Subject: Folding camera quadcopter for next autumn

Hello,

We sell small gadgets to teenagers and adults, and want a folding mini quadcopter with a camera, built for us under contract. Buyers carry it in a jacket pocket and fly it at home or in still, dry air outside. We plan 200,000 a year. Ex-works cost, with battery and charging lead but without the handset, must stay under 14 dollars.

Folded, with nothing taken off, it must fit in 90 x 75 x 35 mm. It may weigh 50 g at most. We promise seven minutes of hovering with the camera on, and a live picture on the phone of 640 x 480 at 20 frames a second or better. It should hold its height with hands off the sticks, and must pair with our present 2.4 GHz handset.

Beginners will fly it into walls and drop it. It should survive a 1 m fall onto a hard floor, and a knock in flight shouldn't normally end in a broken part. If a rotor is blocked, by hair or a curtain, it must stop by itself within half a second.

People will want a spare battery, so changing it must need no tools and it must not go in the wrong way round. Charging is from any USB port. The battery must pass IEC 62133-2, and nobody should be able to open it by hand. Picking the craft up must not switch it on.

Our colours are gloss black with a white back. In a dim room the pilot must be able to tell nose from tail.

Please send us a proposal that we can cost.

Regards,
Product manager

The designer's answer:

**1. What has to be lifted, and what hits it**

I aim for 40 g. Each rotor should give an estimated 18 g, so four give 72 g: 1.8 times the weight, and still 1.44 times at the 50 g limit. The load cases are:
- thrust, 0.18 N on each arm's end
- a 1 m fall, 0.04 × 9.81 × 1 = 0.39 J
- a stalled rotor
- a hand gripping the back, which I take as 15 N.

**2. Parking 54 mm propellers in a pocket**

Big rotors save power. Blades parked end to end within 90 mm could be only 45 mm across. Of the 9 W estimated for hovering, about 7.7 W goes to the motors; at 54/45 of that, flight falls to about 6 minutes. So I let the blades overlap.

The body has a 29 mm waist between two lobes, and each arm swings its motor into it. Parked hubs on a side stand 12.5 mm apart. With the blades 22° off the body's length, their centre lines are 4.6 mm apart, but each blade is 7.2 mm wide, so the front rotors run 3 mm higher. The folded craft measures 80 x 66 x 31.8 mm over the blades and hubs.

Arms are 22 mm from pivot to rotor. Parked pods clear each other by under 4 mm, so arms 2 mm longer would bring them together. Open, the rotor axes stand 75 to 77 mm apart, and the discs clear each other by 21 mm.

**3. Motors that the price allows**

Brushless motors would last longer, but each needs a six-transistor bridge. A brushed coreless motor needs one transistor, and the cost aim decides for it. The 7 x 16 mm motor stalls at 1.5 mN m and runs free at 48,000 rpm. At 21,000 rpm it has 1.5 × (1 − 21/48) = 0.84 mN m, against the 0.8 needed at full thrust. It drives the propeller directly, in its own bushes.

**4. Seven minutes from a pack that comes out**

A built-in cell with a charging port would be simpler, but can't be swapped. The pack holds a 360 mAh pouch cell: 1.33 Wh × 80% / 9.08 W = 7.0 minutes, with 0.08 W for the motors' common transistor. Its 25C rating allows 9 A; four stalled motors take 4 × 2.2 = 8.8 A. The boards' 0.35 A brings that just over this rating, and over the battery connector's 9 A, until the cut-off acts. A full cell, at 4.2 V, could drive 8.8 × 4.2 / 3.7 = 10 A through the motors, so the suppliers of cell and connector must confirm that peak for 0.3 s.

The case and lid are flame-retardant PP, welded shut. Two side latches hold the pack in the belly, and a rib on its tail end keys it. A stock USB lead with its own charging chip uses the same socket, so the craft carries no charger.

**5. Arms that stay open, yet fold in a crash**

A steel ball and spring at each pivot would add eight pieces. Instead, part of each arm's root is a springy finger, 0.9 mm thick and about 5.6 mm long, whose tooth rides a cam wall in the lower shell. Crossing the crest bends it 0.5 mm: 1.5 × 0.9 × 0.5 / 5.6² = 2.2% strain. That suits PA6 better than ABS.

The detent should hold the open arm with 5 mN m and yield at 12 to 15, which at 22 mm is a knock of about 0.6 N. Each rotor turns so that its motor's reaction, 0.8 mN m, presses the arm open too. The folded ramp is only 6° steep, because the finger climbs it tip first. At both stops the finger stays bent 0.2 mm, and PA6 relaxes, so the hold has to be measured after long storage.

Thrust bends the root with only 0.18 × 22 = 4 mN m, so crashes size the arm. It is a channel 6.4 mm wide and 3.7 mm deep at the root that also carries the leads.

**6. A body closed through its pivots**

Four 1.4 mm screws run through the upper shell into the pivot posts. They pull the shell onto the posts' ends, which leaves each arm 0.1 mm of end play. The same screws close the body.

Shell walls are 0.95 mm, for mass. The white back is a separate snap-on cover, which avoids masking and painting. Its button is a tongue on a thin neck, over a switch on the board. The plunger stands 0.15 mm clear and the switch travels 0.15 mm, so two ribs of the cover rest on lugs and carry a grip past the button.

**7. Sensing, picture and stopping**

The flight board lies over the battery. It carries the handset radio, inertial sensor and motor drivers, and a barometer under open-cell foam that keeps the rotors' wash off it. The two motors of a side return through a shunt. The controller reads it and drops all gates within 0.3 s of a blockage. It also opens one transistor in the motors' common supply, since a motor whose own transistor fails shorted would otherwise run until the pack is drawn. At no more than 10 milliohms, the common one loses 2.8² × 0.01 = 0.08 W in hovering. At full thrust it drops 4.8 × 0.01 = 0.05 V, which leaves each motor 0.82 mN m against the 0.8 needed. Full thrust isn't shown by that: the drops in cell, leads and shunts have to be worked out too, and the thrust measured as the pack runs down.

The camera compresses its own frames: 25 a second at 30 kB make 6 Mbit/s, of the 20 that the Wi-Fi processor can send. Its board sits in the nose, on a tray that also holds the camera. White lamps mark the nose and red ones the tail.

Motor leads are AWG 26, with plugs rated 2.5 A against 2.2 A stalled, or 2.5 A from a full cell. Slits in the arm and a fork on the shell grip them, and a loop between takes up the fold.

**Making, at 200,000 a year**
- Every plastic piece is injection moulded. Almost all release in a straight pull; slides form the camera window and the cover's hooks. Cavities are polished for the cover and for all black outer pieces: shells, arms, pod caps, propellers and battery case.
- Shells, cover and tray: ABS.
- Arms and pod caps: PA6. The four arms differ in hand and height, so each has its own cavity.
- Propellers: PP, gated at the hub so that both blades fill alike.
- Lenses: PC. Foam pads: die-cut. Boards: FR4, 0.8 mm.
- Bought: motors, cell, camera, connectors, switch, nine screws and the USB charging lead.

**Assembly**
1. Push each motor up into its arm, lay in the leads and clip on the pod cap.
2. Put lenses and camera in the lower shell.
3. Screw down the flight board; add the tray and the Wi-Fi board.
4. Drop the arms on their posts and plug in.
5. Snap the cover into the upper shell, close the body and drive the pivot screws.
6. Press on the rear propellers, then the front ones.
7. Weld the pack and click it in.

For service, propellers pull off by hand, and four screws open the body.

**Check against the brief**
- Folded size: met only without guards and with the blades at 22°, 80 x 66 x 31.8 mm; with guards it has to be worked out. Nothing holds the blades there yet, and a front one turned crosswise reaches 21.6 + 27 = 49 mm from the middle, so they need a rest.
- Mass: to be weighed; 40 g is an estimate without guards and their larger cell.
- Seven minutes: to be tested; 7.0 calculated without guards, with no reserve.
- Picture: 25 frames a second planned, to be tested.
- Height hold and pairing: to be tested.
- 1 m fall and knocks: to be tested. An arm yields only in the folding direction; a knock the other way loads its stop. A knock on a guard's rim, up to 22 + 27 = 49 mm from the pivot, would fold the arm at 12 / 49 = 0.24 N, so the detent has to be tested with guards on.
- Blocked rotor: 0.3 s planned, to be tested. The test includes a motor transistor that has failed shorted: without the one in the common supply, its rotor would stop only when the pack is drawn.
- Battery change: to be tested for pinch force. It needs no tools and is keyed, but the arms must be open to reach the latches.
- USB charging: to be tested, with the bought lead that is packed with each craft.
- IEC 62133-2 and opening by hand: to be tested. The pack's floor is closed, since vent slots there would leave strips of the pouch exposed, and a key in a pocket could pierce the cell; venting through the gaps beside the latches has to be tested. The connector housing's sizes are estimates to confirm with the supplier.
- Switching on when picked up: missed if a finger lands on the button, which lies flush over a 1.6 N switch. It needs a raised rim, and the power latch a long press; then to be tested at 15 N.
- Colours: white back and gloss black met. The cavities of all black outer pieces are polished, since polishing only the upper shell's would leave the rest dull. Telling nose from tail by the lamps: to be tested in a dim room.
- Dry use: no seals are fitted.
- Cost: not costed. Brushed motors, moulded detents, shared screws and the charger in the lead serve it.

The rotors have no guards, which saves mass and folded size but misses the need to keep fingers off the blades. Soft blades and the cut-off are the only protection for fingers. Each arm needs a guard round its blade tips that folds up with it, since rigid rings, on hubs parked 43 mm apart across the body, would make the folded craft over 43 + 54 = 97 mm wide. Its fit in 90 x 75 x 35 mm has to be worked out, and so has a larger cell to carry it for seven minutes.

The model that follows has neither the guards nor the larger cell yet, nor the blades' rest, the button's rim and the long press. Please hold its release until all are in.

design.py (build123d, millimetres) builds the pieces and their assembly, and ends with product, the parts list, where each made piece names the folder of its shop programs. Its other words: bodies: what moves as one, the first standing still; joins: how the copies of a body hold; joints: a tree, each at 0 in the pose drawn; after: joints that move first; holds_by: the pair that keeps a setting, or hand, or load; lifted: off the floor for this move; stops: copies that meet at the end of a range; followers: pushed along until they touch; cables: drawn only; order: each copy with the way it comes from, and how far; show: about six seconds of the product at work; comes_out: pulls right out; limbs: a latch, tab or flap that bends as part of its piece; yearly: how many are made in a year; spec: the ratings, loads, sizes and flows of such a product; drives: what moves each axis; balances: it walks, flies, swims or balances. Part 1 of 2:

FILE: design.py
"""Folding mini camera quadcopter, folded. The nose points to -y, so the pilot's left is +x."""

import functools
import math
from collections import namedtuple
from itertools import accumulate

from build123d import *


# ---- Body. Outlines are left halves (x, y), from the tail to the nose
WALL = 0.95  # of the shells, thin for lightness
DRAFT = 0.75
FIT = 0.15  # play between mouldings and under catches, for a tolerance of 0.1
SEAM_Z, DECK_Z, BELLY_Z = 16, 11, 1.5  # heights
FLOOR_Z = DECK_Z + WALL
RIM = [(0, 38), (5.8, 36.7), (10.3, 33.9), (14.5, 33.2), (18.3, 33.9), (20.8, 34.6), (24, 33.1), (26.2, 28.6), (24.8, 24.4),
       (22, 22.2), (18.2, 18.2), (15.4, 13), (14.3, 7), (14.3, -2), (14.5, -11), (16.3, -17), (19.8, -20.9), (23.9, -24.7),
       (25.5, -28.7), (23.5, -33.1), (19, -34.6), (14.9, -35.1), (10.5, -37.3), (5.8, -40.7), (0, -42)]
SPINE_FOOT = [(0, 38.5), (6, 37.1), (10.6, 33.3), (12.8, 26), (14.2, 15), (14.9, 4), (15, -8), (14.6, -19), (13.8, -28), (12.4, -38), (8, -46), (0, -49)]
SPINE_HEAD = [(0, 33.6), (4.3, 32.6), (7.4, 29.3), (9.1, 23), (10.4, 14), (11.2, 4), (11.4, -8), (11, -19), (10, -27), (8.2, -37), (5, -43), (0, -45)]
SPINE_LEVELS = [(14, -0.125, 0.05), (20.8, 0.5, 0.135), (27.2, 1.62, 0.215)]  # z, share of the way from foot to head, its rate
CROWN = [(39, 21), (29, 24), (18, 25.6), (7, 26.4), (-4, 26.5), (-15, 25.9), (-25, 24.6), (-33, 22.7), (-39, 20), (-44, 16.2)]  # y, z
CROWN_R = 30
FLUTE, FLUTE_R = [(12.3, 30, 23), (13.8, 4, 24.5), (14.4, -24, 24.8)], 3  # three points of its axis
TOE_Z = 17.3
WING_Y = [(32.5, 36.5), (-33.5, -38.5)]  # where the two last heights of a row are taken
WING_KNEE = [(0.3, 0.6), (0.35, 0.25)]  # where the two bevels meet, as shares of their width and drop
WINGS = [  # x, then for the rear and the front lobe: y of the bevel's foot, y and z of its crease, two heights of the top
    (7, (7, 13, 21.3, 18.9, 14.2), (-9, -14, 21.1, 20.2, 15.6)),
    (11, (10, 16.2, 21.1, 18.5, 15.2), (-11.5, -17, 20.8, 19.3, 15.8)),
    (14.5, (13.6, 19.3, 20.9, 18.4, 16), (-14, -20.2, 20.6, 18.7, 15.9)),
    (17.5, (16.8, 22.7, 20.7, 18.6, 16.6), (-17.6, -22.8, 20.4, 18.4, 16)),
    (20.5, (20.2, 25.5, 20.4, 18.8, 17), (-20.9, -25.4, 20.2, 18.3, 16)),
    (23.5, (22.6, 27.3, 19.9, 18.7, 17), (-23.6, -28, 19.7, 18.1, 16)),
    (27, (25.6, 29, 18.9, 18, 16.4), (-27, -31, 18.6, 17.6, 15.8))]
TUB_TOP = [(0, 33.5), (6, 32.6), (10.4, 29.8), (12.3, 25.4), (12.55, 21), (12.55, 12), (12.55, -3), (12.55, -13), (12.3, -19), (11, -27.5),
           (8.6, -35), (4.8, -39.5), (0, -40.6)]
TUB_FOOT = [(0, 27.5), (6, 27.2), (10, 26.4), (12, 24.4), (12.35, 21), (12.35, 12), (12.35, -3), (12.35, -13), (12, -19), (9, -25.5),
            (6.6, -32.5), (4, -36.8), (0, -37.7)]
TUB_LEVELS = [(11.5, 0, 0.05), (6.5, 0.38, 0.1), (BELLY_Z, 1, 0.15)]
CHIN_VENTS, VENT = (-23, -25.6, -28.2), (9, 1.3)
DECK_WINDOWS = [(-13, 13.5, 8), (0.6, 20, 9.6), (12.5, 15.5, 10.4)]  # y, width, length

# ---- Spine cover and power button
COVER = [(0, 28.9), (3, 28.5), (5.4, 27.2), (7.1, 24.8), (8.2, 21.5), (9.1, 14.5), (9.6, 5.8), (9.9, -5), (10, -16), (9.8, -27), (9.4, -34), (8.7, -43)]
COVER_GAP = 0.1
BUTTON_Y, BUTTON, BUTTON_R, BUTTON_SLOT, BUTTON_NECK = -2.8, (7.8, 7), 1.6, 0.5, 3
NECK_Y = BUTTON_Y - BUTTON[1] / 2
NECK_POCKET, NECK_Z = (4.2, 2.6), 25.7  # thins the neck to 0.75 from below
RESTS, REST_Z, REST_H = [(2, 8.4), (-8.2, 8.7)], 22.8, 3  # y of a rib across the cover, x of the tips of the lugs that carry it
HOOKS = [(22, 6.8, 22.8), (-22, 8.5, 22.2)]  # y, x of the lug's tip, z of its top
LUG_T, LUG_H, HOOK_W, BARB = 1.2, 4, 2, 0.4
BRIDGE_Y, BRIDGE_Z, PRESS_X = -33, (18, 19.6), 6.9  # its two fingers stand at this x

# ---- Arms, each along +x from its pivot, and their fold joints
ARM_L, ARM_W, ARM_H = 22, 6.4, 3.7
ARM_WALL, BEAM_WALL = 0.8, 1.2  # the open channel is twisted by a knock on the hub
ARM_Z = SEAM_Z - 0.2 - ARM_H
EYE_H = SEAM_Z - 0.1 - ARM_Z  # 0.1 of end play
PAD_L, PAD_W, RIDGE_W, RIDGE_H, CHEEK_H = 11, 3.9, 1.5, 3.2, 1.7
POST_D, EYE_D, ROOT_R = 4, 4.2, 4.5
EYE_R = EYE_D / 2 + ARM_WALL
FINGER_X, FINGER_T, FINGER_H = -2.75, 0.9, 2.6  # the detent spring is the root's rim behind this x
BUMP_AT, BUMP_R, DETENT_LIFT = 211, 0.25, 0.6  # its tooth, in degrees from the arm; the eye's play takes 0.1 of the lift
CAM_R, CAM_T, CAM_LEAD = ROOT_R + 0.1, 1.2, 0.6  # the wall on which the tooth rides, and the chamfer on its top
CAM_RAMPS = [(6, 38), (60, 0)]  # folded and open: the ramp's slope, and the degrees of swing from its crest to the stop
CAM_TAIL = 9  # degrees that the wall runs on past the folded stop
LEAD_D = 0.75  # AWG 26 in thin FEP
LEAD_SLIT, WIRE_GRIPS, EXIT = LEAD_D - 0.15, (7, 10.2), (5.2, 0.45)  # slits that pinch a pair on edge, their x, and the corner of the way out
FORK_AT, FORK, FORK_Z = (7, -5.8), (1, 2.5), (15.6, 17.5)  # the shell's grip on the leads, seen from the folded arm; foot and top of its slit
OPEN_AT = 27  # degrees past sideways, for a square of rotors
RECESS_D, RECESS_Z, HEAD_BORE, HEAD_Z = 4.5, 18.9, 3.2, 17.6
SPIGOT = 0.5  # how far a post enters the upper shell
SCREW_D, PILOT_D, CLEAR_D = 1.4, 1.1, 1.6  # thread-forming 1.4 screws

# ---- Motors, pods and propellers
CAN_D, CAN_L, SHAFT_D, SHAFT_L = 7, 16, 0.8, 8  # coreless motor 716
MOTOR_Z = 4
POD_D, POD_TOP_D, POD_STEP, POD_NOTCH = 8.7, 7.6, 0.35, (0.7, 0.8)
CRUSH, CRUSH_L = 0.2, 4  # by how much the pod's ribs are tight on the can, and their length; damp and heat take 0.08 of it
CATCH_Z, CATCH_W, STIRRUP_W = 5.6, 1.4, 3.5  # the clips at each side of a pod
DUCT_X, DUCT_W = -7.6, 3.4  # the cap's duct for the leads, toward the pivot
FRONT_LIFT = 3  # the front blades pass over the rear ones when folded
PROP_D, PROP_PITCH, PROP_ANGLE = 54, 32, 22
HUB_D, HUB_BORE, HUB_GRIP, HUB_H, BLADE_Z = 4.1, 0.75, 5, 5.8, 3.6  # bore and heights
PLANFORM = [(2, 1.6), (6.5, 2.9), (12, 3.6), (18, 3.5), (22.5, 2.8), (25.8, 1.6)]  # radius, half chord; alike on both edges

Corner = namedtuple("Corner", "name side pivot heading hand swing lift spin")  # hand, spin: 1 is anticlockwise from above


def corner(end, side):
    x, y, folded, lift = {"front": (18, -28, 9.5, FRONT_LIFT), "rear": (19, 28, 7, 0)}[end]
    hand = side * (1 if y > 0 else -1)
    return Corner(f"{end} {'left' if side > 0 else 'right'}", side, (side * x, y), (0 if side > 0 else 180) - hand * (90 - folded),
                  hand, 90 - folded + OPEN_AT, lift, -hand)  # each motor's reaction presses its arm open


CORNERS = [corner(end, side) for end in ("front", "rear") for side in (1, -1)]

# ---- Boards, camera and lamps
BOARD_Z, BOARD_T, BOARD_R = 14.4, 0.8, 1.5
BOARD_TOP = BOARD_Z + BOARD_T
FLIGHT_Y, FLIGHT = 10, [(11.5, -9), (11.5, 29.8), (5.8, 33.5)]  # y of its origin; left half of its outline, which follows the lenses
FLIGHT_SCREWS = [(5.8, 21.5), (-5.8, 21.5), (-8.8, -6.3)]  # two flank the battery plug
FLIGHT_PINS, PIN_D = [(9.3, 25), (9.8, -6.9)], 1.3
WIFI_Y, WIFI = -22, [(8, -35.5), (11.5, -33.4), (11.5, -11)]
WIFI_SCREWS, BOSS_D = [(8.8, -13.4), (-8.8, -13.4)], 3.2
RAIL_X, TRAY_T = 10.4, 1.05
TAIL_NOTCH = (5.5, 5)  # in the tray, for the link socket's solder tails, which stand 1.5 under the Wi-Fi board
PITCH, SOCKET_DEPTH, SOCKET_H, PLUG_H = 1.25, 3.2, 4.2, 5.2  # PicoBlade 1.25 wire-to-board
MOTOR_SOCKETS = [(c.side * 8.2, 15.5 if c.pivot[1] > 0 else -1.6) for c in CORNERS]
LINK_SOCKETS = [(0, -6.2), (0, -13.8)]
SWITCH_AT, SWITCH_H, SWITCH_TRAVEL = (0, -0.9), 2.5, 0.15
BARO_AT, FOAM, FOAM_R = (0, 17.4), (4, 4, 2), 0.6
FOAM_Z = BOARD_TOP + 0.35  # the barometer, 0.95 high, squeezes it by 30%
RADIO_FEED, WIFI_FEED = (-8.6, 26.9), (-5.6, -13.6)
RIBBON_Y, RIBBON_W, RIBBON_NECK = -29.8, 9.5, 6
CAMERA_Y, CAMERA_Z, CAMERA, BARREL_D, BARREL_L = -34, 7.8, (8, 2.6), 6, 3.2  # y of its back
CAMERA_PAD, CAMERA_GAP = (6, 5, 2), 1.4  # foam behind the camera, squeezed to this gap
LAMPS = [(7.9, 35.5, -33), (11, -36.95, 211)]  # x, y on the left rim, turn about z
LENS, LENS_FLANGE, LENS_BACK = (4, 1.8), (5.6, 1), 1.4  # the flange lies this far inside the rim
LENS_H = SEAM_Z - FIT - FLOOR_Z
LED_AT = (1, -4.7)  # seen from a lens: a side-view LED stands 1.5 behind the flange and shines through it

# ---- Battery pack
PACK_Y, PACK, PACK_R = 2.75, (22.2, 43.5), 1.5
PACK_WALL, PACK_LEAD, BAY_LEAD = 0.9, 0.6, 0.4  # chamfers on the lid and on the bay's mouth
PACK_FLOOR, LID_Z = BELLY_Z + PACK_WALL, DECK_Z - PACK_WALL
WELD_BITE, TONGUE = 0.2, (0.8, 1)  # shear joint of the lid: what melts off each side; thickness and depth of its tongues
KEY = (1.2, 0.9)  # a rib on the tail end, so that the pack goes in only the right way round
CELL, CELL_Y = (20, 35, 7), -3.1  # pouch cell 702035 at its largest; y within the pack
CELL_PAD = (16, 8, 1)  # squeezed to 0.7, which is also the cell's room to swell
# BT2.0 connector: 1 mm pins in a keyed shroud, which slides over the socket's nose. Its housing's sizes are estimated
POWER_Y, POWER_PITCH, SHROUD, NOSE, NOSE_KEY = 18.75, 3, (7, 3.6), (5.7, 2.3, 4), 0.6
POWER_BODY, CUP_D, CUP_L = (9.4, SHROUD[1], 1.6), 1.4, 2.1  # the socket's flange, and the solder cups under it
POWER_WINDOW = (SHROUD[0] + 0.5, SHROUD[1] + 0.5)  # in lid and deck; the plug of a USB charging lead passes the lid's too
SOCKET_Z = DECK_Z - 0.1 - NOSE[2]  # its shoulder
TERMINAL_Z = SOCKET_Z - POWER_BODY[2] - CUP_L / 2
LATCH_X, LATCH_T, LATCH_W, LATCH_BARB, LATCH_ROOM = 11.85, 1.2, 9, 0.8, 1.1  # x of its outer face; how far it can be pressed in
LATCH_RAKE = 10  # the barb's underside and its seat slope, so that a pull can't work the barb off as the floor flexes
LATCH_Y = POWER_Y - 4.5  # beside the plug, so that the pack is drawn straight
LATCH_STOP = LATCH_X - LATCH_T - LATCH_ROOM  # x at which the lid ends a pinch
LATCH_SLOT = LATCH_T + LATCH_ROOM + 0.5  # in the deck; the tip of a pinched latch leans further in than its middle
GRIP_RIBS, GRIP_H = (3.6, 5.2, 6.8), 0.2  # z of the ridges on each latch


# ======== Sketches and plain features that several pieces use

def polar(r, angle):
    return r * math.cos(math.radians(angle)), r * math.sin(math.radians(angle))


def outline(half, z, inset=0.0, like=None):
    """A symmetric face at height z through the points of its left half, drawn in by inset (one size, or one a point)."""
    ring, guide = ([Vector(x, y, z) for x, y in h] + [Vector(-x, y, z) for x, y in h[-2::-1]] for h in (half, like or half))
    insets = inset + inset[-2::-1] if isinstance(inset, list) else [inset] * len(ring)
    steps = [0, *accumulate((b - a).length for a, b in zip(guide, guide[1:]))]
    curve = Edge.make_spline(ring, [(1, 0, 0), (1, 0, 0)], parameters=steps, scale=False)
    ways = [curve.tangent_at(p) for p in ring]
    points = [p + Vector(w.Y, -w.X) * d for p, w, d in zip(ring, ways, insets)]
    nose = len(half) - 1
    breaks = sorted({nose, *range(0, nose, 4), *range(2 * nose, nose, -4)})
    return Face(Wire([Edge.make_spline(points[a:b + 1], [ways[a], ways[b]], parameters=steps[a:b + 1], scale=False) for a, b in zip(breaks, breaks[1:])]))


def contours(first, last, levels, wall):
    """The sections of a wall that curves from one outline to another, or of the room behind it."""
    return [outline([(a + (c - a) * share, b + (d - b) * share) for (a, b), (c, d) in zip(first, last)], z,
                    [wall * math.hypot(1, rate * math.dist(p, q)) for p, q in zip(first, last)], first) for z, share, rate in levels]


def sector(r0, r1, a0, a1):
    a0, a1 = sorted((a0, a1))
    with BuildSketch() as ring:
        Polygon((0, 0), *[polar(2 * r1, a0 + (a1 - a0) * k / 3) for k in range(4)], align=None)
        Circle(r1, mode=Mode.INTERSECT)
        Circle(r0, mode=Mode.SUBTRACT)
    return ring.face()


def peg(at, z0, z1, d, draft=DRAFT):
    """A round boss or core pin, d across at z0, that narrows toward z1."""
    tip = d - 2 * abs(z1 - z0) * math.tan(math.radians(draft))
    return Solid.make_cone(d / 2, tip / 2, abs(z1 - z0), Plane((*at, z0), z_dir=(0, 0, z1 - z0)))


def rib(at, z0, z1, size, radius=0.0, draft=DRAFT):
    """A rib or pocket of that size at z0, which narrows toward z1."""
    with BuildPart() as block:
        with BuildSketch(Plane((*at, z0), x_dir=(1, 0, 0), z_dir=(0, 0, z1 - z0))):
            RectangleRounded(*size, radius) if radius else Rectangle(*size)
        extrude(amount=abs(z1 - z0), taper=draft)
    return block.part


def board_plan(half, middle_y):
    """A board's outline about its origin."""
    with BuildSketch() as plan:
        Polygon(*[(x, y - middle_y) for x, y in half], *[(-x, y - middle_y) for x, y in half[::-1]], align=None)
        fillet(plan.vertices(), BOARD_R)
    return plan.sketch


def lead_slit(depth):
    """Across the leads, with its mouth at the origin: a lead-in, then a slit that pinches them."""
    half = [(LEAD_SLIT / 2 + 0.35, 0), (LEAD_SLIT / 2, 0.4), (LEAD_SLIT / 2, depth)]
    with BuildSketch() as slit:
        Polygon(*half, *[(-x, y) for x, y in half[::-1]], align=None)
    return slit.sketch


def upright(at):
    """The plane in which a profile is drawn, to revolve it about a vertical axis there."""
    return Plane((*at, 0), x_dir=(1, 0, 0), z_dir=(0, -1, 0))


def pivot_place(c, z=0.0):
    return Pos(*c.pivot, z) * Rot(0, 0, c.heading)


def motor_place(c, z=0.0):
    return pivot_place(c, z) * Pos(ARM_L, 0)


def fork_place(c):
    return pivot_place(c) * Pos(FORK_AT[0], c.hand * FORK_AT[1])


def lamp_places():
    return [Pos(side * x, y) * Rot(0, 0, side * turn) for x, y, turn in LAMPS for side in (1, -1)]


# ======== Skin: each gives the outer body, or with a wall the room inside it

@functools.cache
def crown(wall=0.0):
    """All under the doubly curved top."""
    with BuildPart() as arch:
        for k, (y, z) in enumerate(CROWN):
            (y0, z0), (y1, z1) = CROWN[max(k - 1, 0)], CROWN[min(k + 1, len(CROWN) - 1)]
            top = z - wall * math.hypot(1, (z1 - z0) / (y1 - y0))
            edge = top - 18 ** 2 / 2 / (CROWN_R - wall)
            with BuildSketch(Plane.XZ.offset(-y)):
                with BuildLine():
                    ThreePointArc((-18, edge), (0, top), (18, edge))
                    Polyline((18, edge), (18, 5), (-18, 5), (-18, edge))
                make_face()
        loft()
    return arch.part


@functools.cache
def skirt(wall=0.0):
    """All within the rim, above the seam."""
    with BuildPart() as band:
        loft([outline(RIM, SEAM_Z - (1 if wall else 0), wall), outline(RIM, SEAM_Z + 12, wall + 0.6)])
    return band.part


def spine(wall=0.0):
    with BuildPart() as hump:
        loft(contours(SPINE_FOOT, SPINE_HEAD, SPINE_LEVELS, wall))
        add(crown(wall), mode=Mode.INTERSECT)
        for side in (1, -1):  # a long flute in each flank
            with BuildLine() as path:
                ThreePointArc(*[(side * x, y, z) for x, y, z in FLUTE])
            with BuildSketch(Plane(path.line @ 0, x_dir=(path.line % 0).cross(Vector(0, 0, -side)), z_dir=path.line % 0)):
                Circle(FLUTE_R + wall)
            sweep(mode=Mode.SUBTRACT)
    return hump.part


@functools.cache
def wing(wall=0.0):
    """Both lobes of the left side: a scooped top, a crease, and two bevels down to the waist."""
    with BuildPart() as lobes:
        for x, *ends in WINGS:
            with BuildSketch(Plane.YZ.offset(x)):
                with BuildLine():
                    feet, tips = [], []
                    for way, (y_mid, y_tip), (across, down), (foot, crease, top, z_mid, z_tip) in zip((1, -1), WING_Y, WING_KNEE, ends):
                        edge = (crease + way * 0.5 * wall, top - 1.15 * wall)
                        knee = (crease + across * (foot - crease) + way * 0.9 * wall, top + down * (TOE_Z - top) - 0.85 * wall)
                        feet.append((foot + way * 0.7 * wall, TOE_Z - wall))
                        tips.append((y_tip, z_tip - 1.3 * wall))
                        Polyline(feet[-1], knee, edge)
                        Spline(edge, (y_mid, z_mid - 1.15 * wall), tips[-1])
                    Line(*feet)
                    Polyline(tips[0], (tips[0][0], 10), (tips[1][0], 10), tips[1])
                make_face()
        loft()
    return lobes.part


@functools.cache
def canopy(wall=0.0):
    """All above the seam."""
    with BuildPart() as top:
        add(spine(wall))
        add([wing(wall), wing(wall).mirror(Plane.YZ)])
        add(skirt(wall), mode=Mode.INTERSECT)
    return top.part


@functools.cache
def deck(wall=0.0):
    """The shallow tray under the seam, in which the arms turn."""
    with BuildPart() as tray:
        loft([outline(RIM, DECK_Z + wall, wall + 0.2), outline(RIM, SEAM_Z + (1 if wall else 0), wall)])
        if not wall:
            fillet(tray.faces().sort_by(Axis.Z)[0].edges(), 0.8)
    return tray.part


@functools.cache
def tub(wall=0.0):
    """The belly: chin, battery bay and tail fairing."""
    with BuildPart() as belly:
        loft(contours(TUB_TOP, TUB_FOOT, TUB_LEVELS, wall))
        if wall:
            split(bisect_by=Plane.XY.offset(BELLY_Z + wall))
            extrude(belly.faces().sort_by(Axis.Z)[-1], 1, dir=(0, 0, 1))
    return belly.part


def cover_plan(gap=0.0):
    half = [(x + gap * (x > 0), y + gap * (y > 24)) for x, y in COVER]
    with BuildSketch(Plane.XY.offset(DECK_Z)) as plan:
        with BuildLine():
            edge = Spline(*[(-x, y) for x, y in half[:0:-1]], *half)
            Line(edge @ 1, edge @ 0)
        make_face()
    return plan.sketch


# ======== Shells

def make_upper_shell():
    with BuildPart() as shell:
        add(canopy())
        with BuildPart(mode=Mode.SUBTRACT):  # the room, less what hangs in it
            add(canopy(WALL))
            add([peg(c.pivot, SEAM_Z + 6, SEAM_Z, 2 * EYE_R + 0.15) for c in CORNERS], mode=Mode.SUBTRACT)
            for y, x, z in HOOKS:
                add([rib((side * (x + 4), y), z + 3, z - LUG_H, (8.1, LUG_T + 0.1)) for side in (1, -1)], mode=Mode.SUBTRACT)
            for y, x in RESTS:
                add([rib((side * (x + 4), y), REST_Z + 3, REST_Z - REST_H, (8.1, LUG_T + 0.1)) for side in (1, -1)], mode=Mode.SUBTRACT)
            add(rib((0, BRIDGE_Y), BRIDGE_Z[1] + 3, BRIDGE_Z[0], (24, LUG_T + 0.1)), mode=Mode.SUBTRACT)
        with BuildPart(mode=Mode.SUBTRACT):  # the cover's opening spares the lugs and the bridge
            extrude(cover_plan(COVER_GAP), 20, dir=(0, 0, 1))
            for y, z in [(y, z) for y, _, z in HOOKS] + [(y, REST_Z) for y, _ in RESTS] + [(BRIDGE_Y, BRIDGE_Z[1])]:
                with Locations((0, y, z)):
                    Box(30, 2, 20, align=(Align.CENTER, Align.CENTER, Align.MAX), mode=Mode.SUBTRACT)
        # Two fingers under the springy bridge bear on the Wi-Fi board, and through it on the tray
        add([rib((side * PRESS_X, BRIDGE_Y), BRIDGE_Z[0] + 0.5, BOARD_TOP, (1.15, LUG_T - 0.15)) for side in (1, -1)])
        for c in CORNERS:  # socket for the post, screw hole, seat for the head, ring recess
            with BuildSketch(upright(c.pivot)):
                Polygon((0, SEAM_Z), (POST_D / 2 + 0.3, SEAM_Z), (POST_D / 2 + 0.1, SEAM_Z + 0.2), (POST_D / 2 + 0.1, SEAM_Z + SPIGOT),
                        (CLEAR_D / 2, SEAM_Z + SPIGOT), (CLEAR_D / 2, HEAD_Z), (HEAD_BORE / 2, HEAD_Z), (HEAD_BORE / 2 + 0.03, RECESS_Z),
                        (RECESS_D / 2 - 0.2, RECESS_Z), (RECESS_D / 2 + 0.1, RECESS_Z + 3), (0, RECESS_Z + 3), align=None)
            revolve(axis=Axis((*c.pivot, 0), (0, 0, 1)), mode=Mode.SUBTRACT)
    return shell.part


def make_spine_cover():
    with BuildPart() as cover:
        extrude(cover_plan(), 20, dir=(0, 0, 1))
        add(crown(), mode=Mode.INTERSECT)
        add(skirt(), mode=Mode.INTERSECT)
        with BuildPart(mode=Mode.SUBTRACT):  # the room, less what hangs in it
            add(crown(WALL))
            add(skirt(WALL), mode=Mode.INTERSECT)
            add(peg(SWITCH_AT, 27, BOARD_TOP + SWITCH_H + FIT, 1.9), mode=Mode.SUBTRACT)  # plunger
            add([rib(BARO_AT, 26, FOAM_Z + FOAM[2], size) for size in ((3.6, 1.1), (1.1, 3.6))], mode=Mode.SUBTRACT)  # carries the foam
            # A rib before and behind the button rests on lugs, so that a grip on the cover doesn't reach the switch
            add([rib((0, y), 27, REST_Z, (24, 1.05)) for y, _ in RESTS], mode=Mode.SUBTRACT)
            # Two tabs behind the bridge keep the cover from sliding off the nose
            add([rib((side * 7, BRIDGE_Y + LUG_T / 2 + 0.5 + FIT), 24, BRIDGE_Z[0] + 0.5, (2.4, 1.1)) for side in (1, -1)], mode=Mode.SUBTRACT)
            for y, x, z in HOOKS:
                for side in (1, -1):
                    add(rib((side * (x + 1.5), y), z + 4, z, (5.1, 1.1)), mode=Mode.SUBTRACT)  # pad on the lug
                    add(rib((side * x, y), z + 4, z, (2 * BARB + 0.2, HOOK_W + 0.2)), mode=Mode.SUBTRACT)
                    add(rib((side * (x - 0.6), y), z + 4, z - LUG_H - 1.3, (1.1, HOOK_W + 0.5), draft=0.6), mode=Mode.SUBTRACT)
                    with BuildSketch(Plane((0, y, z - LUG_H), x_dir=(side, 0, 0), z_dir=(0, -side, 0))):  # the barb's sloped back takes up the tolerance
                        Polygon((x - 0.5, 0), (x - 0.5, -1.3), (x - 0.2, -1.3), (x + BARB, -0.45), (x + BARB, -0.25), (x - 0.1, 0), align=None)
                    extrude(amount=HOOK_W / 2, both=True, mode=Mode.SUBTRACT)
        # The button: a tongue on a thin, springy neck
        add(rib((0, NECK_Y + 0.4), NECK_Z - 0.5, NECK_Z, [s + 0.6 for s in NECK_POCKET], 0.8, draft=30), mode=Mode.SUBTRACT)
        with BuildSketch(Plane((0, BUTTON_Y, 24.8))):
            RectangleRounded(*BUTTON, BUTTON_R)
            RectangleRounded(BUTTON[0] - 2 * BUTTON_SLOT, BUTTON[1] - 2 * BUTTON_SLOT, BUTTON_R - BUTTON_SLOT, mode=Mode.SUBTRACT)
            with Locations((0, -BUTTON[1] / 2)):
                Rectangle(BUTTON_NECK, 2, mode=Mode.SUBTRACT)
        extrude(amount=3, mode=Mode.SUBTRACT)
    return cover.part


def arm_window(c):
    """What an arm sweeps out of the deck's wall; the window's two ends are its stops."""
    half, reach = ARM_W / 2 + 0.02, 16
    corners = [polar(half / math.cos(math.radians(90 - c.swing / 2)), 180 + c.swing / 2), (reach, -half), polar(reach, c.swing / 2),
               polar(math.hypot(reach, half), c.swing + math.degrees(math.atan2(half, reach)))]
    with BuildPart() as sweep:
        with BuildSketch(Plane(pivot_place(c, FLOOR_Z))):
            Polygon(*[(x, c.hand * y) for x, y in corners[::c.hand]], align=None)
        extrude(amount=SEAM_Z - DECK_Z, taper=-DRAFT)
    return sweep.part


def detent_cam(c):
    """The wall along which an arm's tooth rides. At each stop the tooth stays on a ramp, with the finger bent 0.2, and takes up the eye's play.
    The steep ramp presses the open arm to its stop with 5 mN m and yields at 12 to 15, so that a crash folds the arm before it breaks.
    The folded ramp is long and shallow, because the finger climbs it tip first and would jam on a steep one."""
    def at(r, swung):
        return polar(r, c.hand * (BUMP_AT + swung))

    def ramp(swung):
        return at(CAM_R * (1 + math.radians(first - swung) * shallow), swung)

    low, back, middle = CAM_R + DETENT_LIFT, CAM_R + CAM_T, c.swing / 2
    first, last = CAM_RAMPS[0][1], c.swing - CAM_RAMPS[1][1]
    shallow, steep = (math.tan(math.radians(slope)) for slope, _ in CAM_RAMPS)
    run = math.degrees(DETENT_LIFT / steep / (CAM_R + DETENT_LIFT / 2))
    top = ARM_Z + FINGER_H
    with BuildPart() as cam:
        with BuildSketch(Plane.XY.offset(FLOOR_Z)):
            with BuildLine():
                Line(at(back, -CAM_TAIL), ramp(-CAM_TAIL))
                ThreePointArc(ramp(-CAM_TAIL), ramp(first / 2), ramp(first))
                ThreePointArc(at(CAM_R, first), at(CAM_R, middle), at(CAM_R, last))
                Polyline(at(CAM_R, last), at(low, last + run), at(back, last))
                ThreePointArc(at(back, last), at(back, middle), at(back, -CAM_TAIL))
            make_face()
        extrude(amount=top - FLOOR_Z, dir=(0, 0, 1))
        add(peg((0, 0), top, top - 1, 2 * (CAM_R + CAM_LEAD + 0.05), draft=45), mode=Mode.SUBTRACT)
        add(peg(at(back - 0.3, last - 10), FLOOR_Z, FORK_Z[1] - 0.5, 1.4))  # keeps the leads on top of the wall, away from the closing arm
    return cam.part


def lead_fork():
    """A slit post that holds a motor's leads, so that folding pulls on the loop before it and not on the plug."""
    with BuildPart() as fork:
        add(rib((0, 0), FLOOR_Z - 0.3, FORK_Z[1], [s + 0.1 for s in FORK], draft=0.6))
        with BuildSketch(Plane((0, 0, FORK_Z[1]), x_dir=(0, 1, 0), z_dir=(-1, 0, 0))):
            add(lead_slit(FORK_Z[1] - FORK_Z[0]))
        extrude(amount=1, both=True, mode=Mode.SUBTRACT)
    return fork.part


def battery_bay():
    """The bay, open below, with a chamfered mouth, a notch in each side for the latches and a groove for the key."""
    spread = 2 * (DECK_Z - BELLY_Z + 1) * math.tan(math.radians(0.6))
    with BuildPart() as bay:
        add(rib((0, PACK_Y), BELLY_Z - 1, DECK_Z, [s + 2 * FIT + spread for s in PACK], PACK_R + FIT, draft=0.6))
        add(rib((0, PACK_Y), BELLY_Z - 0.1, BELLY_Z + 2 * BAY_LEAD, [s + 2 * (FIT + BAY_LEAD + 0.1) + spread for s in PACK], PACK_R + FIT + BAY_LEAD + 0.1, draft=45))
        add(rib((0, PACK_Y + LATCH_Y), BELLY_Z - 1, DECK_Z, (27, LATCH_W + 2.4), draft=2))
        add(rib((0, PACK_Y + PACK[1] / 2), BELLY_Z - 1, DECK_Z, (KEY[0] + 0.4 + spread, 2 * (KEY[1] + FIT) + spread), draft=0.6))
    return bay.part


def lamp_notch():
    with BuildPart() as notch:
        with Locations((0, 0, SEAM_Z - LENS[1])):
            Box(LENS[0] + 2 * FIT, 4, LENS[1] + 1, align=(Align.CENTER, Align.CENTER, Align.MIN))
    return notch.part


def camera_window():
    """The barrel's seat in the chin, slightly flared toward the front."""
    front = CAMERA_Y - CAMERA[1]
    with BuildPart() as window:
        with BuildSketch(Plane.XY.offset(CAMERA_Z)):
            Polygon((0, front - 0.3), (0, front - 6), (BARREL_D / 2 + 0.4, front - 6), (BARREL_D / 2 + FIT, front - 0.3), align=None)
        revolve(axis=Axis((0, 0, CAMERA_Z), (0, 1, 0)))
    return window.part


def tub_rooms(wall):
    """The hollows of chin and tail, before and behind the bay."""
    end = PACK[1] / 2 + FIT + 0.1 + wall
    with BuildPart() as rooms:
        add([rib((0, PACK_Y + way * (end + 15)), 14, 0, (width, 30.2), draft=0.6) for way, width in ((-1, 30), (1, 19 - 2 * wall))])
        add(tub(wall), mode=Mode.INTERSECT)
        add(rib((0, PACK_Y + end), 0, 14, (KEY[0] + 0.8 + 2 * wall, 2 * KEY[1] + 0.3), draft=0.6), mode=Mode.SUBTRACT)  # behind the key's groove
    return rooms.part


def make_lower_shell():
    with BuildPart() as shell:
        add([deck(), tub()])
        with BuildPart(mode=Mode.SUBTRACT):  # the rooms, less the camera's cradle
            add([deck(WALL), tub_rooms(WALL)])
            for side in (1, -1):
                add(rib((side * (CAMERA[0] / 2 + 0.62), CAMERA_Y - 0.6), 0, FLOOR_Z, (1.15, 7), draft=0.6), mode=Mode.SUBTRACT)
                add(rib((side * 4.05, CAMERA_Y - CAMERA[1] - 1.46), 0, FLOOR_Z, (1.4, 3), draft=0.6), mode=Mode.SUBTRACT)
                add(rib((side * 2, CAMERA_Y - 0.6), 0, CAMERA_Z - CAMERA[0] / 2, (1, 7)), mode=Mode.SUBTRACT)
        add([arm_window(c) for c in CORNERS] + [battery_bay(), camera_window()], mode=Mode.SUBTRACT)
        add([place * lamp_notch() for place in lamp_places()], mode=Mode.SUBTRACT)
        add([place * peg((0, -LENS_BACK - LENS_FLANGE[1] - 0.72), DECK_Z + 0.5, BOARD_Z - 0.2, 1.2) for place in lamp_places()])
        for c in CORNERS:
            # Thrust ring, post with a lead-in, and pilot hole
            with BuildSketch(upright(c.pivot)):
                Polygon((0, DECK_Z + 0.5), (EYE_R, DECK_Z + 0.5), (EYE_R, ARM_Z), (POST_D / 2 + 0.04, ARM_Z), (POST_D / 2, SEAM_Z + SPIGOT - 0.3),
                        (POST_D / 2 - 0.3, SEAM_Z + SPIGOT), (PILOT_D / 2 + 0.2, SEAM_Z + SPIGOT), (PILOT_D / 2 + 0.02, SEAM_Z + SPIGOT - 0.3),
                        (PILOT_D / 2 - 0.03, FLOOR_Z), (0, FLOOR_Z), align=None)
            revolve(axis=Axis((*c.pivot, 0), (0, 0, 1)))
            add([pivot_place(c) * detent_cam(c), fork_place(c) * lead_fork()])
        # Bosses for both boards, and two stepped pins that locate the flight board
        screws = FLIGHT_SCREWS + WIFI_SCREWS
        add([peg(at, DECK_Z + 0.5, BOARD_Z, BOSS_D) for at in screws])
        add([peg(at, BOARD_Z, z, d, draft) for at in screws for z, d, draft in ((DECK_Z, PILOT_D + 0.04, DRAFT), (BOARD_Z - 0.3, CLEAR_D, 45))], mode=Mode.SUBTRACT)
        for at in FLIGHT_PINS:
            with BuildSketch(upright(at)):
                Polygon((0, DECK_Z + 0.5), (1.1, DECK_Z + 0.5), (1.05, BOARD_Z), (PIN_D / 2 + 0.02, BOARD_Z), (PIN_D / 2, BOARD_TOP + 0.2),
                        (PIN_D / 2 - 0.3, BOARD_TOP + 0.5), (0, BOARD_TOP + 0.5), align=None)
            revolve(axis=Axis((*at, 0), (0, 0, 1)))
        with BuildSketch(Plane.XZ.offset(-PACK_Y - LATCH_Y)):  # raked seats for the battery's barbs
            edge, toe = LATCH_X + 0.1, LATCH_X + LATCH_BARB
            for side in (1, -1):
                Polygon(*[(side * x, FLOOR_Z + z) for x, z in ((edge, 0), (toe, 0), (edge, (toe - edge) * math.tan(math.radians(LATCH_RAKE))))[::side]], align=None)
        extrude(amount=LATCH_W / 2, both=True)
        with BuildSketch(Plane.XY.offset(DECK_Z)):  # windows, latch slots and the way for the battery plug
            for y, width, length in DECK_WINDOWS:
                with Locations((0, y)):
                    RectangleRounded(width, length, 2)
            with Locations(*[(side * (LATCH_X + 0.1 - LATCH_SLOT / 2), PACK_Y + LATCH_Y) for side in (1, -1)]):
                Rectangle(LATCH_SLOT, LATCH_W + 0.6)
            with Locations((0, PACK_Y + POWER_Y)):
                RectangleRounded(*POWER_WINDOW, 0.4)
        extrude(amount=WALL, mode=Mode.SUBTRACT)
        with BuildSketch(Plane.XY.offset(BELLY_Z)):
            with Locations(*[(0, y) for y in CHIN_VENTS]):
                SlotOverall(*VENT)
        extrude(amount=WALL, mode=Mode.SUBTRACT)
    return shell.part


def make_lamp_lens():
    """Its face lies 0.15 below z = 0 and looks up; its top edge is y = 0."""
    with BuildPart() as lens:
        with BuildSketch(Plane.XY.offset(-LENS_BACK)):
            Rectangle(LENS_FLANGE[0], LENS_H, align=(Align.CENTER, Align.MAX))
        extrude(amount=-LENS_FLANGE[1])
        with BuildSketch(Plane.XY.offset(-LENS_BACK)):
            Rectangle(LENS[0], LENS[1] - 2 * FIT, align=(Align.CENTER, Align.MAX))
        extrude(amount=LENS_BACK - 0.15)
    return lens.part


def make_tray():
    """Carries the Wi-Fi board. Two prongs hold the camera down, and a wall presses it through its foam against the cradle's front ribs."""
    front, (width, back), top = CAMERA_Y - CAMERA[1] - 0.4, WIFI[-1], FLOOR_Z + TRAY_T
    wall_y, wall_z = CAMERA_Y + CAMERA_GAP, CAMERA_Z - CAMERA_PAD[1] / 2 - 0.8
    with BuildPart() as tray:
        with BuildSketch(Plane.XY.offset(FLOOR_Z)) as plate:
            half = [(width, back + 0.5), (width, -30.5), (PRESS_X + 0.9, BRIDGE_Y), (PRESS_X + 0.6, BRIDGE_Y - 1.6), (5.8, front)]
            Polygon(*[(-x, y) for x, y in half], *half[::-1], align=None)
            fillet(plate.vertices(), 1)
            with Locations((0, WIFI_Y - 1)):
                RectangleRounded(16.5, 13.5, 2, mode=Mode.SUBTRACT)
            with Locations((0, LINK_SOCKETS[1][1] - 1.5)):  # open to the window
                RectangleRounded(*TAIL_NOTCH, 1, mode=Mode.SUBTRACT)
            with Locations((0, CAMERA_Y - 2.4)):  # open to the front, so that the tray goes in behind the ribbon
                RectangleRounded(RIBBON_NECK + 0.4, 5.2, 0.4, mode=Mode.SUBTRACT)
        extrude(amount=TRAY_T)
        for side in (1, -1):
            add([rib((side * RAIL_X, WIFI_Y - 0.8), top, BOARD_Z, (1.2, 14.4)), rib((side * (PRESS_X - 0.3), BRIDGE_Y), top, BOARD_Z, (1.2, 2))])
            add(rib((side * (CAMERA[0] / 2 - 0.35), CAMERA_Y - CAMERA[1] / 2), FLOOR_Z, CAMERA_Z + CAMERA[0] / 2, (0.6, 2)))
        add([peg(at, FLOOR_Z, top, BOSS_D + 0.2) for at in WIFI_SCREWS], mode=Mode.SUBTRACT)
        with BuildPart():  # the wall's tip is sloped, to ride over the foam
            add(rib((0, wall_y + 0.55), FLOOR_Z, wall_z, (CAMERA_PAD[0] + 0.2, 1.2), draft=0.6))
            split(bisect_by=Plane((0, wall_y, wall_z + 1), z_dir=(0, 1, 0.6)))
    return tray.part


# ======== Arms

def beam_section(x, top_w, top_h, wall=0.0):
    """The arm across its length: upright cheeks, bevels and a flat top."""
    low = -1 if wall else 0
    half = [(ARM_W / 2 - wall, low), (ARM_W / 2 - wall - 0.05, CHEEK_H - 0.45 * wall), (top_w / 2 - 0.45 * wall, top_h - wall)]
    with BuildSketch(Plane.YZ.offset(x)) as section:
        Polygon(*half, *[(-y, z) for y, z in half[::-1]], align=None)
    return section.sketch


def beam(wall=0.0):
    """A raised pad at the root, then a narrow ridge to the pod."""
    rows = [(0, PAD_W, ARM_H), (PAD_L - wall / 2, PAD_W, ARM_H), (PAD_L + 0.8 - wall / 2, RIDGE_W, RIDGE_H), (ARM_L, RIDGE_W, RIDGE_H)]
    with BuildPart() as bar:
        loft([beam_section(*row, wall) for row in rows], ruled=True)
    return bar.part


def lead_exit():
    """The notch beside the eye through which the leads rise from the channel. It is open above and below, so they are laid in with their plug on."""
    return rib((EXIT[0] - 3.5, EXIT[1] - 2.5), ARM_H, 0, (7, 5), 0.6, draft=0.6)


def pod_roof(lift):
    """Height of the roof's underside above the arm's."""
    return MOTOR_Z + lift + CAN_L - ARM_Z


@functools.cache
def arm(hand, lift):
    roof, r = pod_roof(lift), POD_D / 2
    shoulder = roof + ARM_WALL - 0.1
    with BuildPart() as link:
        add(beam())
        extrude(sector(EYE_R - 0.3, ROOT_R, 0, 150), ARM_H, taper=0.6)
        with BuildPart(mode=Mode.SUBTRACT):  # the channel, less a solid side beside the notch and two slit cross ribs that pinch the leads
            add(beam(BEAM_WALL))
            add(rib((WIRE_GRIPS[0] / 2 - 0.5, EXIT[1] + 1.9), ARM_H, -1, (WIRE_GRIPS[0] + 1, 4), draft=0.6), mode=Mode.SUBTRACT)
            for x in WIRE_GRIPS:
                with BuildSketch(Plane.YZ.offset(x)):
                    Rectangle(ARM_W, ARM_H, align=(Align.CENTER, Align.MIN))
                    add(lead_slit(ARM_H), mode=Mode.SUBTRACT)
                extrude(amount=ARM_WALL / 2, both=True, mode=Mode.SUBTRACT)
        extrude(sector(EYE_R - 0.4, ROOT_R - ARM_WALL, 40, 118), ARM_H - ARM_WALL, mode=Mode.SUBTRACT)
        add(lead_exit(), mode=Mode.SUBTRACT)
        add(peg((0, 0), 0, EYE_H, 2 * EYE_R + 0.05, draft=0.6))
        split(bisect_by=Plane((FINGER_X + 0.02, 0, 0), z_dir=(1, 0, -0.01)))
        with BuildPart():  # detent finger: it drops toward its tip, under the leads
            extrude(sector(ROOT_R - FINGER_T, ROOT_R, 122, BUMP_AT + 9), ARM_H, taper=0.6)
            with BuildSketch(Plane.XY.rotated((0, 0, BUMP_AT))):
                tip = CAM_R + DETENT_LIFT - BUMP_R
                with BuildLine():
                    Polyline((tip, BUMP_R), (ROOT_R - 0.3, 0.6), (ROOT_R - 0.3, -0.45), (tip, -BUMP_R))
                    ThreePointArc((tip, -BUMP_R), (tip + BUMP_R, 0), (tip, BUMP_R))
                make_face()
            extrude(amount=ARM_H, dir=(0, 0, 1))
            with BuildSketch(Plane.YZ):
                Polygon((-6, FINGER_H), (0.4, FINGER_H), (2.6, ARM_H), (-6, ARM_H), align=None)
            extrude(amount=-6, mode=Mode.SUBTRACT)
        with BuildSketch(upright((ARM_L, 0))):  # pod, with a stepped top that is notched over each clip
            Polygon((0, 0), (r + 0.05, 0), (r - 0.07, shoulder - 0.15), (r - 0.22, shoulder), (POD_TOP_D / 2, shoulder), (POD_TOP_D / 2 - 0.05, shoulder + POD_STEP),
                    (0, shoulder + POD_STEP), align=None)
        revolve(axis=Axis((ARM_L, 0, 0), (0, 0, 1)))
        add([rib((ARM_L, side * POD_TOP_D / 2), shoulder + POD_STEP, shoulder, (POD_NOTCH[0], 2 * POD_NOTCH[1])) for side in (1, -1)], mode=Mode.SUBTRACT)
        with BuildSketch(Plane.YZ.offset(ARM_L)):  # barbs for the cap's stirrups
            for side in (1, -1):
                Polygon(*[(side * y, z) for y, z in ((r - 0.3, CATCH_Z - 2), (r + 0.45, CATCH_Z - 0.4), (r + 0.45, CATCH_Z), (r - 0.3, CATCH_Z))[::side]], align=None)
        extrude(amount=CATCH_W / 2, both=True)
        with BuildSketch(upright((ARM_L, 0))):  # lead-in, drafted bore, the seat for the can, hole for the bearing boss
            Polygon((0, 0), (CAN_D / 2 + 0.3, 0), (CAN_D / 2 + 0.15, 0.3), (CAN_D / 2 + 0.07, roof - CRUSH_L), ((CAN_D - CRUSH) / 2, roof - CRUSH_L + 0.5),
                    ((CAN_D - CRUSH) / 2, roof), (1.2, roof), (1.2, roof + 1.5), (0, roof + 1.5), align=None)
        revolve(axis=Axis((ARM_L, 0, 0), (0, 0, 1)), mode=Mode.SUBTRACT)
        with BuildSketch(Plane((ARM_L, 0, roof))):  # flutes leave six crush ribs of the seat
            add([sector(CAN_D / 2 - 0.2, CAN_D / 2 + 0.06, a + 7, a + 53) for a in range(0, 360, 60)])
        extrude(amount=-CRUSH_L, mode=Mode.SUBTRACT)
        with BuildSketch(Plane.XZ):  # eye
            Polygon((0, 0), (EYE_D / 2 + 0.25, 0), (EYE_D / 2 + 0.04, 0.3), (EYE_D / 2, EYE_H), (0, EYE_H), align=None)
        revolve(axis=Axis.Z, mode=Mode.SUBTRACT)
        if hand < 0:
            mirror(about=Plane.XZ, mode=Mode.REPLACE)
    return link.part


def make_front_left_arm():
    return arm(-1, FRONT_LIFT)


def make_front_right_arm():
    return arm(1, FRONT_LIFT)


def make_rear_left_arm():
    return arm(1, 0)


def make_rear_right_arm():
    return arm(-1, 0)


def duct(seat, wall=0.0):
    """The bulge in which the leads turn up from the brush plate, or the room in it."""
    with BuildPart() as bulge:
        add(rib(((DUCT_X + wall - 1.6) / 2, 0), ARM_Z, seat - 2.2 + wall, (-DUCT_X - wall - 1.6, DUCT_W - 2 * wall)))
        fillet(bulge.faces().sort_by(Axis.Z)[0].edges().sort_by(Axis.X)[0], 2 - wall)
    return bulge.part


def stirrup_window():
    return rib((0, 0), ARM_Z - 3, ARM_Z + CATCH_Z + FIT, (CATCH_W + 0.5, POD_D + 3), draft=0.6)


def pod_cap(lift):
    """A cup with a foot, a peg under the brush plate, a duct for the leads and two stirrups; the motor's axis is z."""
    r, seat = POD_D / 2, MOTOR_Z + lift
    with BuildPart() as cap:
        with BuildSketch(Plane.XZ) as side:
            Polygon((0, 0), (0.95, 0), (1.1, seat - 3), (r - 0.1, seat - 1.5), (r, ARM_Z), (0, ARM_Z), align=None)
            fillet(side.vertices().filter_by(lambda v: abs(v.X - r + 0.1) < 0.01), 1.6)
            fillet(side.vertices().filter_by(lambda v: abs(v.X - 0.95) < 0.01), 0.6)
        revolve(axis=Axis.Z)
        add(duct(seat))
        with BuildPart():  # stirrups: two legs, and a thinner bar that catches the barb
            for side in (1, -1):
                add(rib((0, side * (r + 0.45)), ARM_Z, ARM_Z + CATCH_Z + 1.3, (STIRRUP_W, 0.8), draft=0.6))
                with BuildSketch(Plane((0, 0, ARM_Z), x_dir=(0, side, 0), z_dir=(side, 0, 0))):
                    Polygon((r - 0.8, 0), (r - 0.8, -2.8), (r + 0.85, -0.8), (r + 0.85, 0), align=None)
                extrude(amount=STIRRUP_W / 2, both=True)
                add(rib((0, side * (r + 1.2)), ARM_Z + CATCH_Z + 1.3, ARM_Z + CATCH_Z, (CATCH_W + 0.35, 1), draft=0.6), mode=Mode.SUBTRACT)
            add(stirrup_window(), mode=Mode.SUBTRACT)
        with BuildPart(mode=Mode.SUBTRACT):  # the room, less the peg
            with BuildSketch(Plane.XZ):
                Polygon((0, seat - 2), (1, seat - 2), (CAN_D / 2 - 0.6, seat - 1.1), (CAN_D / 2 + 0.07, seat - 0.3), (CAN_D / 2 + 0.15, ARM_Z), (0, ARM_Z), align=None)
            revolve(axis=Axis.Z)
            add(duct(seat, ARM_WALL))
            add(peg((0, 0), seat - 2.5, seat - FIT, 1.6), mode=Mode.SUBTRACT)
    return cap.part


def make_front_pod_cap():
    return pod_cap(FRONT_LIFT)


def make_rear_pod_cap():
    return pod_cap(0)


# ======== Propellers

def blade_line(x, face):
    """Three points across the blade at radius x: its top (1), mean line (0) or underside (-1), twisted to the pitch, cambered, and thin at both edges."""
    slope, thick = PROP_PITCH / (2 * math.pi) * x / (x * x + 25), 1 - 0.3 * (2 * x / PROP_D) ** 2
    return [(y, BLADE_Z + slope * y - 0.03 * y * y + face * (0.04 if y else thick / 2)) for y in (-4.6, 0, 4.6)]


BLADE_STATIONS = [-28 + 3.5 * k for k in range(17)]


def propeller(spin):
    with BuildPart() as prop:
        for x in BLADE_STATIONS:
            with BuildSketch(Plane.YZ.offset(x)):
                with BuildLine():
                    top, under = (Spline(*blade_line(x, face), tangents=None) for face in (1, -1))
                    Line(top @ 0, under @ 0)
                    Line(top @ 1, under @ 1)
                make_face()
        loft()
        with BuildSketch():  # planform of both blades
            with BuildLine():
                points = [(r, -w) for r, w in PLANFORM] + [(PROP_D / 2, 0)] + PLANFORM[::-1]
                one, other = (Spline(*[(way * x, way * y) for x, y in points]) for way in (1, -1))
                Line(one @ 1, other @ 0)
                Line(other @ 1, one @ 0)
            make_face()
        extrude(amount=HUB_H + 2, mode=Mode.INTERSECT)
        with BuildSketch(Plane.XZ):  # domed hub on a stem
            with BuildLine():
                Polyline((0, HUB_H), (0, 0), (1.3, 0), (1.4, BLADE_Z - 1.6), (HUB_D / 2, BLADE_Z - 0.8), (HUB_D / 2, HUB_H - HUB_D / 2))
                RadiusArc((HUB_D / 2, HUB_H - HUB_D / 2), (0, HUB_H), -HUB_D / 2)
            make_face()
        revolve(axis=Axis.Z)
        with BuildSketch(Plane.XZ):  # blind bore with a lead-in, 0.05 tight on the shaft
            Polygon((0, 0), (HUB_BORE / 2 + 0.25, 0), (HUB_BORE / 2, 0.5), (HUB_BORE / 2, HUB_GRIP), (0, HUB_GRIP), align=None)
        revolve(axis=Axis.Z, mode=Mode.SUBTRACT)
        if spin < 0:
            mirror(about=Plane.XZ, mode=Mode.REPLACE)
    return prop.part


def make_propeller_ccw():
    return propeller(1)


def make_propeller_cw():
    return propeller(-1)


# ======== Battery pack, about its own middle

def latch_gap():
    """The side walls break off where the latches stand."""
    return rib((0, LATCH_Y), LID_Z, PACK_FLOOR, (PACK[0] + 4, LATCH_W + 2.2), draft=0.6)

def make_battery_case():
    barb_z, outer, inner, root = FLOOR_Z + FIT, LATCH_X, LATCH_X - LATCH_T, PACK_FLOOR - 0.2
    undercut = LATCH_BARB * math.tan(math.radians(LATCH_RAKE))
    with BuildPart() as case:
        add(rib((0, 0), LID_Z, BELLY_Z, PACK, PACK_R, draft=0.6))
        add(rib((0, PACK[1] / 2), LID_Z, BELLY_Z, (KEY[0], 2 * KEY[1]), draft=0.6))
        add(rib((0, 0), LID_Z, PACK_FLOOR, [s - 2 * PACK_WALL for s in PACK], PACK_R - PACK_WALL, draft=0.6), mode=Mode.SUBTRACT)
        add(latch_gap(), mode=Mode.SUBTRACT)
        with BuildPart():  # ridged latch tabs spring from the floor; each barb is undercut and laps its seat by 0.7, so only a pinch frees it
            with BuildSketch(Plane.XZ.offset(-LATCH_Y)):
                ridges = [(outer - 0.1 + (z - BELLY_Z) / 100 + out, z + up) for z in GRIP_RIBS for out, up in ((0, -0.6), (GRIP_H, 0), (0, 0.3))]
                for side in (1, -1):
                    Polygon(*[(side * a, z) for a, z in (
                        (CELL[0] / 2, BELLY_Z), (outer - 0.5, BELLY_Z), (outer - 0.1, BELLY_Z + 0.5), *ridges, (outer, barb_z + undercut), (outer + LATCH_BARB, barb_z),
                        (outer + LATCH_BARB, barb_z + 0.3), (outer - 0.3, barb_z + 1.9), (inner + 0.02, barb_z + 1.9), (inner - 0.1, PACK_FLOOR + 0.3),
                        (inner - 0.4, PACK_FLOOR), (CELL[0] / 2, PACK_FLOOR))[::side]], align=None)
            extrude(amount=LATCH_W, both=True)
            add(rib((0, LATCH_Y), BELLY_Z, barb_z + 2, (30, LATCH_W + 0.1), draft=0.6), mode=Mode.INTERSECT)
        # The socket floats between a partition, four cheeks and the lid. Its seat parts the two cups, and the leads come in between the cheeks
        cheek_x, side_y = POWER_BODY[0] / 2 + FIT + 0.5, POWER_BODY[1] / 2 + FIT
        add(rib((0, POWER_Y - side_y - 0.41), root, LID_Z - 0.2, (2 * cheek_x + 1.2, 0.9), draft=0.6))
        add(rib((0, POWER_Y), root, SOCKET_Z - POWER_BODY[2], (0.9, 2 * side_y + 1)))
        add([rib((side * cheek_x, POWER_Y + way * (side_y - 0.2)), root, SOCKET_Z - 0.3, (1, 1.4)) for side in (1, -1) for way in (1, -1)])
    return case.part


def make_battery_lid():
    """Its underside is z = 0. The tongues are drawn as moulded: the horn melts what is tight into the case's walls, until the lid meets the rim."""
    room = [s / 2 - PACK_WALL for s in PACK]
    with BuildPart() as lid:
        with BuildSketch():
            RectangleRounded(*PACK, PACK_R)
        extrude(amount=PACK_WALL)
        chamfer(lid.faces().sort_by(Axis.Z)[-1].edges(), PACK_LEAD)
        with BuildSketch():
            with Locations((0, LATCH_Y)), GridLocations(PACK[0], 0, 2, 1):
                Rectangle(PACK[0] - 2 * LATCH_STOP, LATCH_W + 2.2)
            with Locations((0, POWER_Y + 1)):  # the way to the socket is open to the tail edge
                RectangleRounded(POWER_WINDOW[0], POWER_WINDOW[1] + 2, 0.4)
        extrude(amount=PACK_WALL, mode=Mode.SUBTRACT)
        # A tongue along each side wall, and two along the tail wall; each has a lead-in that finds the case
        first, last = 0.3 - room[1], LATCH_Y - LATCH_W / 2 - 1.5
        walls = [((side * room[0], (first + last) / 2), (side, 0), last - first) for side in (1, -1)] + [((side * 7.6, room[1]), (0, 1), 3.6) for side in (1, -1)]
        for at, (x, y), length in walls:
            with BuildSketch(Plane((*at, 0), x_dir=(x, y, 0), z_dir=(y, -x, 0))):
                Polygon((WELD_BITE - TONGUE[0], 0), (WELD_BITE - TONGUE[0], -TONGUE[1]), (-0.1, -TONGUE[1]), (WELD_BITE, 0.3 - TONGUE[1]), (WELD_BITE, 0), align=None)
            extrude(amount=length / 2, both=True)
        # Two fingers keep the socket in when the pack is drawn
        add([rib((side * (POWER_WINDOW[0] / 2 + 0.5), POWER_Y), 0, SOCKET_Z + 0.1 - LID_Z, (0.95, 3)) for side in (1, -1)])
    return lid.part


def foam_pad(size):
    with BuildPart() as pad:
        with BuildSketch():
            RectangleRounded(*size[:2], FOAM_R)
        extrude(amount=size[2])
    return pad.part


def make_cell_pad():
    return foam_pad(CELL_PAD)


# ======== Boards and foam

def make_flight_board():
    with BuildPart() as board:
        with BuildSketch():
            add(board_plan(FLIGHT, FLIGHT_Y))
            with Locations(*[(x, y - FLIGHT_Y) for x, y in FLIGHT_SCREWS]):
                Circle(CLEAR_D / 2, mode=Mode.SUBTRACT)
            with Locations(*[(x, y - FLIGHT_Y) for x, y in FLIGHT_PINS]):
                Circle(PIN_D / 2 + 0.1, mode=Mode.SUBTRACT)
        extrude(amount=BOARD_T)
    return board.part


def make_wifi_board():
    with BuildPart() as board:
        with BuildSketch():
            add(board_plan(WIFI, WIFI_Y))
            with Locations(*[(x, y - WIFI_Y) for x, y in WIFI_SCREWS]):
                Circle(CLEAR_D / 2, mode=Mode.SUBTRACT)
        extrude(amount=BOARD_T)
    return board.part


def make_barometer_foam():
    """An open-cell pad that keeps light and the rotors' wash off the sensor."""
    return foam_pad(FOAM)


def make_camera_pad():
    return foam_pad(CAMERA_PAD)


# ======== Bought parts

def make_motor_stator():
    """Can, magnet, two sintered bushes and the brush plate."""
    r, bore = CAN_D / 2, SHAFT_D / 2 + 0.02
    with BuildPart() as stator:
        with BuildSketch(Plane.XZ):
            Polygon((0, 0), (r - 0.2, 0), (r, 0.2), (r, CAN_L - 0.3), (r - 0.3, CAN_L), (1, CAN_L), (1, CAN_L + 0.6), (bore, CAN_L + 0.6), (bore, CAN_L - 1),
                    (0.7, CAN_L - 1), (0.7, 5.2), (bore, 5.2), (bore, 3.85), (2.4, 3.85), (2.4, CAN_L - 0.5), (r - 0.4, CAN_L - 0.5), (r - 0.4, 1.6), (0, 1.6), align=None)
        revolve(axis=Axis.Z)
    return stator.part


def make_motor_armature():
    """Shaft, commutator and the cup-shaped winding."""
    with BuildPart() as rotor:
        with BuildSketch(Plane.XZ):
            Polygon((0, 1.63), (0.7, 1.63), (0.7, 2.8), (2.95, 2.8), (2.95, CAN_L - 1.2), (2.55, CAN_L - 1.2), (2.55, 3.6), (1, 3.6), (1, 3.8), (SHAFT_D / 2, 3.8),
                    (SHAFT_D / 2, CAN_L + SHAFT_L), (0, CAN_L + SHAFT_L), align=None)
        revolve(axis=Axis.Z)
    return rotor.part


def screw(length):
    """Thread-forming pan head with a cross recess."""
    with BuildPart() as part:
        with BuildSketch(Plane.XZ):
            Polygon((0, -length), (0.15, -length), (SCREW_D / 2, 1.12 - length), (SCREW_D / 2, 0), (1.35, 0), (1.35, 0.65), (1.2, 0.97), (0.9, 1.16), (0, 1.16), align=None)
        revolve(axis=Axis.Z)
        with BuildSketch(Plane.XY.offset(1.16)):
            Rectangle(1.4, 0.35)
            Rectangle(0.35, 1.4)
        extrude(amount=-0.7, mode=Mode.SUBTRACT)
    return part.part


def make_pivot_screw():
    return screw(5)


def make_board_screw():
    return screw(4)


def socket(poles):
    width = PITCH * (poles - 1) + 3
    with BuildPart() as housing:
        Box(width, SOCKET_DEPTH, SOCKET_H, align=(Align.CENTER, Align.CENTER, Align.MIN))
        with BuildSketch(Plane.XY.offset(SOCKET_H)):
            Rectangle(width - 1, 2.2)
            with Locations((0, 1.3)):
                Rectangle(1, 0.8)  # keyway
        extrude(amount=-3.2, mode=Mode.SUBTRACT)
    return housing.part


def plug(poles):
    width = PITCH * (poles - 1) + 3
    with BuildPart() as housing:
        with BuildSketch(Plane.XY.offset(SOCKET_H)):
            Rectangle(width - 0.98, 2.22)
            with Locations((0, 1.2)):
                Rectangle(0.9, 0.6)  # key
        extrude(amount=-3.1)
        with BuildSketch(Plane.XY.offset(SOCKET_H)):
            Rectangle(width, 2.6)
        extrude(amount=PLUG_H - SOCKET_H)
        with Locations((0, 0, PLUG_H)), GridLocations(PITCH, 0, poles, 1):
            Hole(0.42, 1.5)
    return housing.part


def make_motor_socket():
    return socket(2)


def make_motor_plug():
    return plug(2)


def make_link_socket():
    return socket(3)


def make_link_plug():
    return plug(3)


def make_ribbon_socket():
    """18 ways at 0.5 pitch, with its mouth toward -y."""
    with BuildPart() as housing:
        Box(RIBBON_W + 2.6, 5.6, 2, align=(Align.CENTER, Align.CENTER, Align.MIN))
        with Locations((0, -2.8, 0.8)):
            Box(RIBBON_W + 0.1, 6, 0.35, mode=Mode.SUBTRACT)
    return housing.part


def make_switch_body():
    with BuildPart() as housing:
        Box(4.2, 3.2, 1.8, align=(Align.CENTER, Align.CENTER, Align.MIN))
        with BuildSketch(Plane.XZ):
            Polygon((0, 0.9 - SWITCH_TRAVEL), (1.25, 0.9 - SWITCH_TRAVEL), (1.25, 1.3), (0.95, 1.3), (0.95, 1.8), (0, 1.8), align=None)
        revolve(axis=Axis.Z, mode=Mode.SUBTRACT)
    return housing.part


def make_switch_stem():
    with BuildPart() as stem:
        with BuildSketch(Plane.XZ):
            Polygon((0, 0.9), (1.2, 0.9), (1.2, 1.3), (0.9, 1.3), (0.9, SWITCH_H), (0, SWITCH_H), align=None)
        revolve(axis=Axis.Z)
    return stem.part
